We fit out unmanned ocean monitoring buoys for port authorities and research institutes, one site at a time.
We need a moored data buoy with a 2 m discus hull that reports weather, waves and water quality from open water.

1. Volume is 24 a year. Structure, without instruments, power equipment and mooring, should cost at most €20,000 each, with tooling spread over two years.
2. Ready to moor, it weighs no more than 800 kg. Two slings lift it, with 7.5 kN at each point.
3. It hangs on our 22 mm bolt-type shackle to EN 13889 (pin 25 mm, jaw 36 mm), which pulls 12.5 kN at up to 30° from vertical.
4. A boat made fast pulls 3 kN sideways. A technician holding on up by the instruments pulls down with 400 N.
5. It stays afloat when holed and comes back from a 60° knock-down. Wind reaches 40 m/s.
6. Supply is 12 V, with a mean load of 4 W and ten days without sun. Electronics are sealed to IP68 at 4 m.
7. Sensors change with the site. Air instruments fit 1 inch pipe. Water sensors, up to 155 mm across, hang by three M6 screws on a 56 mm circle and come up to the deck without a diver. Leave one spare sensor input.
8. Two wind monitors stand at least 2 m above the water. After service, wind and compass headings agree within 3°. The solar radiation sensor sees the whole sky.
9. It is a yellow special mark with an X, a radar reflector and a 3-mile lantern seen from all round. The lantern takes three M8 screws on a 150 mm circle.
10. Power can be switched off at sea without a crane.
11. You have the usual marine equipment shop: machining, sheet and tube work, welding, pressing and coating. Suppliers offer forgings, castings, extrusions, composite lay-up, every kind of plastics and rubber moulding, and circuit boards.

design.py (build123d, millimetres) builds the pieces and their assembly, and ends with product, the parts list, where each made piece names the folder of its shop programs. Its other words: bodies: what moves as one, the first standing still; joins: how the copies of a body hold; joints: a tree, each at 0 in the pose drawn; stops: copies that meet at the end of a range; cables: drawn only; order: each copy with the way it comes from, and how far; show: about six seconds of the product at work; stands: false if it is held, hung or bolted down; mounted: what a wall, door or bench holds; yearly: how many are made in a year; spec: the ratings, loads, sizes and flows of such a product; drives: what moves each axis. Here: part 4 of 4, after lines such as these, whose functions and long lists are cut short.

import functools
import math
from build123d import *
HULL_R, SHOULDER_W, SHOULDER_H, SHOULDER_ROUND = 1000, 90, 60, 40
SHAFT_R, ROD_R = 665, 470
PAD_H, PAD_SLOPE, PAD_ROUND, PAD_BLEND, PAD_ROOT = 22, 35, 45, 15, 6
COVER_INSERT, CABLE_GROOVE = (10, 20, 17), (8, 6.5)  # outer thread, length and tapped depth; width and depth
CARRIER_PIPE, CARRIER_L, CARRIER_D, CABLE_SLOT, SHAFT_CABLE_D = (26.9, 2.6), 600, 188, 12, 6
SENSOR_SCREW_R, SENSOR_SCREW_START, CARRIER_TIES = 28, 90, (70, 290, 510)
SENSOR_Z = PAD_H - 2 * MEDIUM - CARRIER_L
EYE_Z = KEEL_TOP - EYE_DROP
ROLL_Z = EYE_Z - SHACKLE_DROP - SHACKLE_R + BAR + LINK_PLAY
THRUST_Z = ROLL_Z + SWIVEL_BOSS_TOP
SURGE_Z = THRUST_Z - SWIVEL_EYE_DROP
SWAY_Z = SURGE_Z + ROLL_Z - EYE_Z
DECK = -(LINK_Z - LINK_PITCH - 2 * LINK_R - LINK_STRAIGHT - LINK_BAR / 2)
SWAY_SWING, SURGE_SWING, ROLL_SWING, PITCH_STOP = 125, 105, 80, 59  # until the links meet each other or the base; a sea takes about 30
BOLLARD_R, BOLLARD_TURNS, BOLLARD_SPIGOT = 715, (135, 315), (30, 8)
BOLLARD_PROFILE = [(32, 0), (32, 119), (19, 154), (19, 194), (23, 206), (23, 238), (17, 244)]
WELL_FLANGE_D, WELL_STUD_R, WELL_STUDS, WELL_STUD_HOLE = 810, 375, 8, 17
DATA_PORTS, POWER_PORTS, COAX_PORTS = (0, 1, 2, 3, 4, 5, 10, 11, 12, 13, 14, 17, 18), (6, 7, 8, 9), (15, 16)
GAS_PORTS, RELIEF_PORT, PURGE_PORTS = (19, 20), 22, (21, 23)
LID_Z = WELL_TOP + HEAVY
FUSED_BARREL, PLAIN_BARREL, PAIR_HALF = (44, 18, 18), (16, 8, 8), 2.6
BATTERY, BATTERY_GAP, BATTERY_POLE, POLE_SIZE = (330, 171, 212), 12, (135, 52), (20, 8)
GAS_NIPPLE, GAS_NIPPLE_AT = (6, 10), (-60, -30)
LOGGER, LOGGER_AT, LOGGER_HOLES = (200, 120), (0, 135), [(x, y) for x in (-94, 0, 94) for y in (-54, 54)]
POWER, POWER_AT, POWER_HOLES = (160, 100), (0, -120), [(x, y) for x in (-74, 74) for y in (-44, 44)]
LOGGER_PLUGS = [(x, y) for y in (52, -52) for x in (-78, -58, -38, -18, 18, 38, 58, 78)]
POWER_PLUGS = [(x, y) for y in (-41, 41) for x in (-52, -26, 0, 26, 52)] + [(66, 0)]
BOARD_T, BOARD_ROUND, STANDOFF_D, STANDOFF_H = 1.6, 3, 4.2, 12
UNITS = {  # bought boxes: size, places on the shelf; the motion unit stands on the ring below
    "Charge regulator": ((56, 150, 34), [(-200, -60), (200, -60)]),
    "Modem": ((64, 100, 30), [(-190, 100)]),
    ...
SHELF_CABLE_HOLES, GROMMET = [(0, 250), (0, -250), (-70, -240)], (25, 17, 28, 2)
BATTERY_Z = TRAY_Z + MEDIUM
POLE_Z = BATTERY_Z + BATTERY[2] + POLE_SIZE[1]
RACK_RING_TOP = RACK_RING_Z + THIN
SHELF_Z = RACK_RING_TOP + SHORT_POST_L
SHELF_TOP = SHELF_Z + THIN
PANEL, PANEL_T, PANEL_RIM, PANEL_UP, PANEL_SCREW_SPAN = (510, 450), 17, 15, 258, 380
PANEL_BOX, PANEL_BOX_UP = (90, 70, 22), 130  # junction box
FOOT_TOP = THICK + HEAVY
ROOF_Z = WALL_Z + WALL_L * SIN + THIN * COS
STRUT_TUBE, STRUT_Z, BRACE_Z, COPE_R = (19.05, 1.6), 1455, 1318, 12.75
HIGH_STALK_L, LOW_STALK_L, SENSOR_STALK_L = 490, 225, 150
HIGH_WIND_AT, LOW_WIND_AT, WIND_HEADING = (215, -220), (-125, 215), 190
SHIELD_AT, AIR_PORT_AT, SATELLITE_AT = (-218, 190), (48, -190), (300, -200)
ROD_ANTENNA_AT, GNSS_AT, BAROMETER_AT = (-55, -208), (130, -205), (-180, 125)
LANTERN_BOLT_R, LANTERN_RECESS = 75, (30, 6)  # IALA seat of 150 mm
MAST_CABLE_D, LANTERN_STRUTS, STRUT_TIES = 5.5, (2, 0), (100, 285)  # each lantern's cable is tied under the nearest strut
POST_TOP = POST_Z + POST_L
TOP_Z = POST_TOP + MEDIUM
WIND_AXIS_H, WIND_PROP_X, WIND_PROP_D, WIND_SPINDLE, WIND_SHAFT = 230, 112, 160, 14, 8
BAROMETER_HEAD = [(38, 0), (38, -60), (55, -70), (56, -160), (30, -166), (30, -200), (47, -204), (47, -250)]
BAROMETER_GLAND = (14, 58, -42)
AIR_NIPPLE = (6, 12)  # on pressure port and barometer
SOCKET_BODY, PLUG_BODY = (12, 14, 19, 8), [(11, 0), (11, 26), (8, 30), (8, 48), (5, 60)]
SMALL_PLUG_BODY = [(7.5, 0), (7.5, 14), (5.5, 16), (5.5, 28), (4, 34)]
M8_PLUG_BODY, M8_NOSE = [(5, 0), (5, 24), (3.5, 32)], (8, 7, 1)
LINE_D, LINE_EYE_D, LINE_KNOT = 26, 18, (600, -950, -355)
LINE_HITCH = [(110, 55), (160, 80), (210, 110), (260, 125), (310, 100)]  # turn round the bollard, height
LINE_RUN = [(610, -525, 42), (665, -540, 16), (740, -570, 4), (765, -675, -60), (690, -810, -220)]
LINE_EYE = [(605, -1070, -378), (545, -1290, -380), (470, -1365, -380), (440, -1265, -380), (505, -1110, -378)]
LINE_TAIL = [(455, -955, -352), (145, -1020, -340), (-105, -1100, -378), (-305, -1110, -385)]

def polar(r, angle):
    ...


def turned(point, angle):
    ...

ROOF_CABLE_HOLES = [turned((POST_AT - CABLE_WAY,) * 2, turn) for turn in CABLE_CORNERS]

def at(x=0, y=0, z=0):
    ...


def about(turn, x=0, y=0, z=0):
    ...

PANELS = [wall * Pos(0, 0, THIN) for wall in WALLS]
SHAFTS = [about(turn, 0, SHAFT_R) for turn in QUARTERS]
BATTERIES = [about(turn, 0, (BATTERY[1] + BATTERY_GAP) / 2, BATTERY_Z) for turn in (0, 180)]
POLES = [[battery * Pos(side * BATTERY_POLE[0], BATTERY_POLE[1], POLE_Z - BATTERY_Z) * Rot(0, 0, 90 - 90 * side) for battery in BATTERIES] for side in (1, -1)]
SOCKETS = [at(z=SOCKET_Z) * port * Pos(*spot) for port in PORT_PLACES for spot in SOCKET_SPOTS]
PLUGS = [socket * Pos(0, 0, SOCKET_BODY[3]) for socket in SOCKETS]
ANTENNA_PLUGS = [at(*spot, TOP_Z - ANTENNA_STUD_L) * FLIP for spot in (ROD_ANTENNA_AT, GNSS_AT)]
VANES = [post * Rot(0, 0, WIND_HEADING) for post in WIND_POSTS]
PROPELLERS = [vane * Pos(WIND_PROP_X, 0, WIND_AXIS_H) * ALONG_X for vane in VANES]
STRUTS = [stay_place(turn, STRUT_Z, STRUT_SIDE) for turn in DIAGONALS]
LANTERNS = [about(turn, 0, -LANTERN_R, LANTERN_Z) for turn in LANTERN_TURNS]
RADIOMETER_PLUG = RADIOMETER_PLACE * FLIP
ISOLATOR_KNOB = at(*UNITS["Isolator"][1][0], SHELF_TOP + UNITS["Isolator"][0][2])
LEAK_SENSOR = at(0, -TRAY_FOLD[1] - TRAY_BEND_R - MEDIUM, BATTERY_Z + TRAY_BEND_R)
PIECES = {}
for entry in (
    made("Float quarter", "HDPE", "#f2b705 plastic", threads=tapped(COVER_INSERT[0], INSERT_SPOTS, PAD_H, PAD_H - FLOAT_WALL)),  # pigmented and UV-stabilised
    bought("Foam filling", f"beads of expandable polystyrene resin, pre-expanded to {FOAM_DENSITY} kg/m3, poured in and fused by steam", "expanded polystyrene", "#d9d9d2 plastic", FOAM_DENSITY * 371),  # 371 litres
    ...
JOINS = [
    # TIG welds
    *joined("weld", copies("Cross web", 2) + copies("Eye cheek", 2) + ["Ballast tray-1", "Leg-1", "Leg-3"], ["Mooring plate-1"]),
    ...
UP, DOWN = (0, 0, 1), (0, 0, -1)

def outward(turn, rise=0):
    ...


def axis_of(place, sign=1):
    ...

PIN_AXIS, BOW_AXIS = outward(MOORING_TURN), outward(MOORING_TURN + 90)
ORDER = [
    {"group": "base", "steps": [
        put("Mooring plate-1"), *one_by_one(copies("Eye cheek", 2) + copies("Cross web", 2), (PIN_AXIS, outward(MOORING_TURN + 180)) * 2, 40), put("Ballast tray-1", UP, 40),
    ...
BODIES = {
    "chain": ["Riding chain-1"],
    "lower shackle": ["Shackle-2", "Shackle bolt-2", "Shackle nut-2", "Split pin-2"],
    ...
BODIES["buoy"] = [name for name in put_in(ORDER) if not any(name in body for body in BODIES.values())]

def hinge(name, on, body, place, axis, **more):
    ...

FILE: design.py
def swing(angle):
    return {"range": [-angle, angle], "slack": True, "holds_by": "load"}


# Sway and surge are the tilts of the chain's head; the drift and heave that they go with lie in the long chain below
JOINTS = [  # No axis is driven: the sea carries the buoy and moves it on its mooring, and the wind turns the rest
    hinge("sway", "chain", "lower shackle", at(z=SWAY_Z), BOW_AXIS, **swing(SWAY_SWING)),
    hinge("surge", "lower shackle", "swivel eye", at(z=SURGE_Z), PIN_AXIS, **swing(SURGE_SWING)),
    hinge("yaw", "swivel eye", "swivel bow", at(z=THRUST_Z), UP, holds_by="load"),
    hinge("roll", "swivel bow", "tail shackle", at(z=ROLL_Z), BOW_AXIS, **swing(ROLL_SWING)),
    hinge("pitch", "tail shackle", "buoy", at(z=EYE_Z), PIN_AXIS, **swing(PITCH_STOP)),
    *(joint for name, vane, propeller in zip(("high", "low"), VANES, PROPELLERS) for joint in (
        hinge(f"{name} vane", "buoy", f"{name} vane", vane * Pos(0, 0, WIND_AXIS_H - 20), UP, holds_by="load"),
        hinge(f"{name} propeller", f"{name} vane", f"{name} propeller", propeller * Pos(0, 0, -40), axis_of(propeller), holds_by="load"))),
    hinge("isolator", "buoy", "isolator knob", ISOLATOR_KNOB, UP, range=[0, 90], holds_by=["Isolator knob-1", "Isolator-1"]),
]


def cable(d, *corners, finish="black rubber"):
    """Straight runs on the buoy, with bends of four diameters' radius between them."""
    points = [Vector(*corner) + Vector(0, 0, DECK) for corner in corners]
    runs = [b - a for a, b in zip(points, points[1:])]
    through = [(points[0], runs[0])]
    for corner, before, after in zip(points[1:], runs, runs[1:]):
        back = min(max(4 * d * math.tan(math.radians(before.get_angle(after) / 2)), 2 * d), 0.49 * before.length, 0.49 * after.length)
        through += [(corner - before.normalized() * back, before), (corner + after.normalized() * back, after)]
    through.append((points[-1], runs[-1]))
    return {"d": d, "finish": finish, "through": [["buoy", list(point), list(way.normalized())] for point, way in through]}


def line(d, *corners):
    """A rope that runs smoothly through its points."""
    points = [Vector(*corner) + Vector(0, 0, DECK) for corner in corners]
    ways = [points[min(k + 1, len(points) - 1)] - points[max(k - 1, 0)] for k in range(len(points))]
    return {"d": d, "finish": "white fabric", "through": [["buoy", list(point), list(way.normalized())] for point, way in zip(points, ways)]}


def spot_of(place, x=0, y=0, z=0):
    return tuple((place * Pos(x, y, z)).position - Vector(0, 0, DECK))


def to_plug(port):
    x, y, z = spot_of(PLUGS[port], z=(SMALL_PLUG_BODY if port in COAX_PORTS else PLUG_BODY)[-1][1])
    return [(x, y, z + 45 + 7 * (port % 6)), (x, y, z)]


def mast_cable(start, corner, strand, port, *lead):
    """From an instrument under the top plate, down a post and through the roof."""
    x, y = (a + b for a, b in zip(ROOF_CABLE_HOLES[corner], polar(5.2, 72 * strand)))
    level = TOP_Z - 62 - 8 * strand
    last = (lead or [start])[-1]
    drop = 90 * (math.hypot(last[0] - x, last[1] - y) < 60)
    return cable(MAST_CABLE_D, start, *lead, (*last[:2], level), (x, y, level - 10 - drop), (x, y, ROOF_Z - 90 - 8 * strand), *to_plug(port))

def shaft_cable(k, port):
    """Tied along the carrier's pipe, then out by the groove under the cover and in under a panel."""
    tied, groove_z, rise = -(CARRIER_PIPE[0] + SHAFT_CABLE_D) / 2, PAD_H + CABLE_GROOVE[1] / 2, WELL_FLANGE_D / 2 + 35
    way = [
        (-SENSOR_SCREW_R, SENSOR_Z), (-SENSOR_SCREW_R, SENSOR_Z + 25), (tied, SENSOR_Z + 55), (tied, PAD_H - 75), (-SENSOR_SCREW_R, PAD_H - 45),
        (-SENSOR_SCREW_R, groove_z), (rise - SHAFT_R, groove_z), (rise - 70 - SHAFT_R, 240)]
    return cable(SHAFT_CABLE_D, *(spot_of(SHAFTS[k], 0, y, z) for y, z in way), *to_plug(port))


def panel_cable(k, port):
    """With a drip loop, which lets the panel be lifted off before it is unplugged."""
    y, z = PANEL_UP + PANEL_BOX_UP - PANEL_BOX[1] / 2, PANEL_T - 6 - PANEL_BOX[2] / 2 - 4
    return cable(6, *(spot_of(PANELS[k], 30, y + up, z - back) for up, back in ((0, 0), (-160, 0), (-160, 55), (30, 55), (30, 110))), *to_plug(port))


def header(board, plugs, k):
    return (board[0] + plugs[k][0], board[1] + plugs[k][1], SHELF_Z + STANDOFF_H + BOARD_T)


def terminal(name, y, x=0, copy=0):
    size, places = UNITS[name]
    return (places[copy][0] + x, places[copy][1] + y, SHELF_TOP + size[2])


def above(point, level):
    return (*point[:2], SHELF_TOP + level)


def tail(port, end, d=4, finish="grey rubber"):
    x, y, z = spot_of(SOCKETS[port], z=-SOCKET_BODY[1])
    return cable(d, (x, y, z), (x, y, LID_Z - 25), above(end, 105), end, finish=finish)


def jumper(start, end, level, finish="grey rubber"):
    return cable(4, start, above(start, level), above(end, level), end, finish=finish)


def battery_lead(bank, plus):
    """Plus and minus meet over the middle of their battery, and run as a twisted pair up the rack's rim to the isolator, so that their fields cancel at the compass."""
    pole, barrel = POLES[not plus][bank], FUSED_BARREL if plus else PLAIN_BARREL
    start = spot_of(pole, -18 - barrel[0], 0, barrel[2] / 2)
    x, low = PAIR_HALF if plus else -PAIR_HALF, POLE_Z + PLAIN_BARREL[2] / 2
    rim, end = SHELF_CABLE_HOLES[0][1] - 3, terminal("Isolator", 27, x - 22)
    way = [(x, abs(start[1]), low), (x, rim, low), (x, rim, SHELF_TOP + 78), above(end, 78), end]
    return cable(5, start, *((*turned(point, 180 * bank), point[2]) for point in way), finish="red rubber" if plus else "black rubber")


def bank_lead(bank, plus):
    """On from the isolator to the regulator, still as a pair."""
    y, side = PAIR_HALF if plus else -PAIR_HALF, 2 * bank - 1
    return jumper(terminal("Isolator", y, 28 * side), terminal("Charge regulator", y - 45, 0, bank), 88, "red rubber" if plus else "black rubber")


def solar_leads(bank):
    """From the power board through the isolator to the regulator, so that the panels never feed a regulator without its battery."""
    side = 2 * bank - 1
    into, out = (terminal("Isolator", y, 28 * side) for y in (-20, -11))
    return [jumper(POWER_HEADERS[5 + 4 * bank], into, 80), jumper(out, terminal("Charge regulator", 10, 0, bank), 80)]


def gas_hose(bank):
    """It leads what a battery blows off straight out of the well."""
    start, end = spot_of(BATTERIES[bank], *GAS_NIPPLE_AT, BATTERY[2] + GAS_NIPPLE[1]), spot_of(SOCKETS[GAS_PORTS[1 - bank]], z=-SOCKET_BODY[1])
    x, y, level = SHELF_CABLE_HOLES[2][0] + 7 * bank - 3.5, SHELF_CABLE_HOLES[2][1], POLE_Z + 50 + 12 * bank
    return cable(GAS_NIPPLE[0], start, (*start[:2], level), (x, y, level), (x, y, SHELF_TOP + 45), (*end[:2], LID_Z - 35), end, finish="white rubber")


def air_hose():
    """From the pressure port down its stalk, and under the top plate to the barometer."""
    x, y, z = BAROMETER_AT[0], BAROMETER_AT[1] - BAROMETER_HEAD[0][0] - AIR_NIPPLE[1], POST_TOP + BAROMETER_GLAND[2]
    return cable(AIR_NIPPLE[0], (*AIR_PORT_AT, TOP_Z + SENSOR_STALK_L - AIR_NIPPLE[1]), (*AIR_PORT_AT, z), (x, y - 50, z), (x, y, z))


def up_to_logger(start, level, hole, header):
    """A sensor's lead, through the shelf beside a battery's pair."""
    x, y = turned((0, SHELF_CABLE_HOLES[0][1] + 4), 180 * hole)
    return cable(3, start, (*start[:2], level), (x, y, level), (x, y, SHELF_TOP + 62), above(LOGGER_HEADERS[header], 62), LOGGER_HEADERS[header], finish="grey rubber")


LOGGER_HEADERS = [header(LOGGER_AT, LOGGER_PLUGS, k) for k in range(len(LOGGER_PLUGS))]
POWER_HEADERS = [header(POWER_AT, POWER_PLUGS, k) for k in range(len(POWER_PLUGS))]
BAROMETER_LEAD = [(BAROMETER_AT[0] + BAROMETER_GLAND[1] + run, BAROMETER_AT[1], POST_TOP + BAROMETER_GLAND[2]) for run in (0, 30)]
LANTERN_LEAD = [
    *(spot_of(LANTERNS[0], z=z) for z in (LANTERN_RECESS[1], -90)),
    *(spot_of(STRUTS[LANTERN_STRUTS[0]], along, -(STRUT_TUBE[0] + MAST_CABLE_D) / 2) for along in (STRUT_TIES[1] + 35, STRUT_TIES[0] - 25)),
    spot_of(STRUTS[LANTERN_STRUTS[0]], 25, -20, 45)]
SECOND_LEAD = [(-x, -y, z) for x, y, z in LANTERN_LEAD]  # the second lantern stands half a turn on
LANTERN_FORK = (173, 180, 1402)  # there its lead joins the first one's, in a moulded Y
HITCH = [spot_of(about(BOLLARD_TURNS[1], BOLLARD_R), *polar(BOLLARD_PROFILE[0][0] + LINE_D / 2, turn), z) for turn, z in LINE_HITCH]

# Rails
#   Panels, 18 V 1.7 A each: two-pole ports 7 to 10, power board J1 to J4, blocking diodes, J6 and J10 through the isolator to the two regulators (3.4 A of 10 A).
#   Banks A and B, 12 V 100 Ah: 10 A terminal fuse, isolator, regulator; each regulator's load output to power board J7 or J9.
#   Isolator: poles 1 and 2 cut the batteries' plus, and make first and break last; poles 3 and 4 cut the panels' plus. The minus leads are linked through.
#   Bus, 12 V 2 A peak: joined by diodes on the power board; J8 (2 A slow fuse) feeds the logger, J5 (2 A) the modem,
#   and J11 (1 A) both lanterns by port 4, so that they burn whatever the logger does; their sync wires meet in the same cable.
#   Logger, 3.3 V 100 mA peak from its own regulator. Its 12 V goes to the dry sensors by one switch and to each wet one by a switch of its own;
#   every sensor's plug has a self-resetting fuse of 0.3 A.
# Signals, to the logger board
#   Wind monitors, pulse and potentiometer: ports 13 and 1, J1 and J2.
#   Dry RS-485 bus: shield and barometer (ports 2, 3), spare (6, capped), radiometer and position (14, 15), motion unit: J3 to J8.
#   Wet RS-485 ports, each with its own driver: shafts (ports 5, 11, 12, 18), J9 to J12.
#   RS-232: service (port 19, capped) J13, modem J14. Leak sensor J15. Supply J16.
#   Antennas: 50 ohm coaxial cable (LMR-195) by the TNC ports 16 and 17 to the modem, under 2 dB at 1.6 GHz.
#   The locator runs on its own cells. There is no motor, brake, fan or stop button.
# Gas: each battery blows off through a hose and a non-return vent (ports 20, 21); the well is sampled and flushed by ports 22 and 24 before it is opened.
CABLES = [
    mast_cable((*LOW_WIND_AT, TOP_Z + LOW_STALK_L), 0, 0, 0),
    mast_cable((*SHIELD_AT, TOP_Z + SENSOR_STALK_L), 0, 1, 1),
    mast_cable(BAROMETER_LEAD[0], 0, 4, 2, BAROMETER_LEAD[1]),
    mast_cable(LANTERN_LEAD[0], 0, 3, 3, *LANTERN_LEAD[1:]),
    cable(MAST_CABLE_D, *SECOND_LEAD, (*SECOND_LEAD[-1][:2], LANTERN_FORK[2]), LANTERN_FORK),
    mast_cable((*HIGH_WIND_AT, TOP_Z + HIGH_STALK_L), 1, 0, 12),
    mast_cable(spot_of(RADIOMETER_PLUG, z=M8_PLUG_BODY[-1][1]), 0, 2, 13),
    mast_cable(spot_of(ANTENNA_PLUGS[1], z=SMALL_PLUG_BODY[-1][1]), 1, 3, 14),
    mast_cable(spot_of(ANTENNA_PLUGS[0], z=SMALL_PLUG_BODY[-1][1]), 1, 4, 15),
    mast_cable((*SATELLITE_AT, TOP_Z + SENSOR_STALK_L), 1, 1, 16),
    *(shaft_cable(k, port) for k, port in enumerate((4, 10, 11, 17))),
    *(panel_cable(k, 6 + k) for k in range(4)),
    *(tail(port, header) for port, header in zip((12, 0, 1, 2, 5, 13, 14), LOGGER_HEADERS)),
    *(tail(port, header) for port, header in zip((4, 10, 11, 17, 18), LOGGER_HEADERS[8:])),
    *(tail(6 + k, POWER_HEADERS[k]) for k in range(4)), tail(3, POWER_HEADERS[10]),
    *(tail(port, terminal("Modem", 30, x), 5, "black rubber") for port, x in zip(COAX_PORTS, (-15, 15))),
    *(lead for bank in (0, 1) for lead in (
        battery_lead(bank, True), battery_lead(bank, False), bank_lead(bank, True), bank_lead(bank, False), gas_hose(bank),
        *solar_leads(bank),
        jumper(POWER_HEADERS[6 + 2 * bank], terminal("Charge regulator", 45, 0, bank), 72))),
    jumper(POWER_HEADERS[7], LOGGER_HEADERS[15], 84), jumper(POWER_HEADERS[4], terminal("Modem", -30, -15), 112),
    jumper(LOGGER_HEADERS[13], terminal("Modem", -30, 15), 96),
    up_to_logger((*UNITS["Motion unit"][1][0], RACK_RING_TOP + UNITS["Motion unit"][0][2]), SHELF_Z - 70, 0, 7),
    up_to_logger(spot_of(LEAK_SENSOR, 0, -6, 24), BATTERY_Z + 90, 1, 14),
    line(LINE_EYE_D, LINE_RUN[0], *HITCH, LINE_RUN[0]),
    line(LINE_D, *LINE_RUN, LINE_KNOT, *LINE_TAIL),
    line(LINE_EYE_D, LINE_KNOT, *LINE_EYE, LINE_KNOT),
    air_hose(),
]


def sea(seconds, **joints):
    return {"move": joints, "seconds": seconds}


def wind(turns, high, low):
    return {"high propeller": 360 * turns, "low propeller": 360 * turns, "high vane": high, "low vane": low}


product = {
    "name": "Moored metocean data buoy, 2 m",
    "yearly": 24,
    "pieces": PIECES,
    "bodies": BODIES,
    "joins": JOINS,
    "joints": JOINTS,
    "stops": [{"joint": "pitch", "at": side * PITCH_STOP, "between": ["Swivel bow-1", "Mooring plate-1"]} for side in (-1, 1)],
    "drives": [],
    "cables": CABLES,
    "order": ORDER,
    "show": [
        sea(1.4, sway=-10, roll=22, yaw=15, **wind(2, 40, 50)),
        sea(1.6, sway=10, roll=-22, yaw=40, **wind(5, -50, -40)),
        {"light": True, "seconds": 0.4},
        sea(1.4, sway=0, roll=0, surge=-10, pitch=22, yaw=0, **wind(8, 90, 100)),
        sea(1.4, surge=10, pitch=-22, yaw=-30, **wind(11, 200, 190)),
        sea(1.2, surge=0, pitch=0, yaw=0, **wind(13, 360, 360)),
    ],
    "stands": False,
    "mounted": ["Riding chain-1"],  # the water carries the buoy, with 415 of freeboard, and the chain hangs from it down to the sinker
    "spec": {
        "grams": 676000,
        "size": [2 * HULL_R, 2 * HULL_R, None], "volts": 12, "watts": 5,  # the mean load with both lanterns burning; the panels give about 200 Wh a day
        "ip": 68,  # the well; housing, shafts and legs are open to the sea
        "mates": [["Lantern seat-1", f"PCD {2 * LANTERN_BOLT_R}"]],
        "loads": [
            {"on": "Lifting eye-1", "newtons": 7500, "way": list(UP)},  # two slings carry the buoy, at twice its weight; they are 8 m long or more, to clear the radar reflector, and run inside the guard ring from the eyes without a bollard
            {"on": "Mooring plate-1", "newtons": 12500, "way": list(DOWN)},  # the reserve buoyancy
            {"on": "Guard ring-1", "newtons": 400, "way": list(DOWN)},  # a hand that holds on
            {"on": "Bollard-2", "newtons": 3000, "way": list(outward(BOLLARD_TURNS[1] + 90)), "at": [*polar(BOLLARD_R, BOLLARD_TURNS[1]), DECK + FOOT_TOP + BOLLARD_PROFILE[3][1]]},  # a boat's sideways pull, at the top of the neck
        ],
    },
}
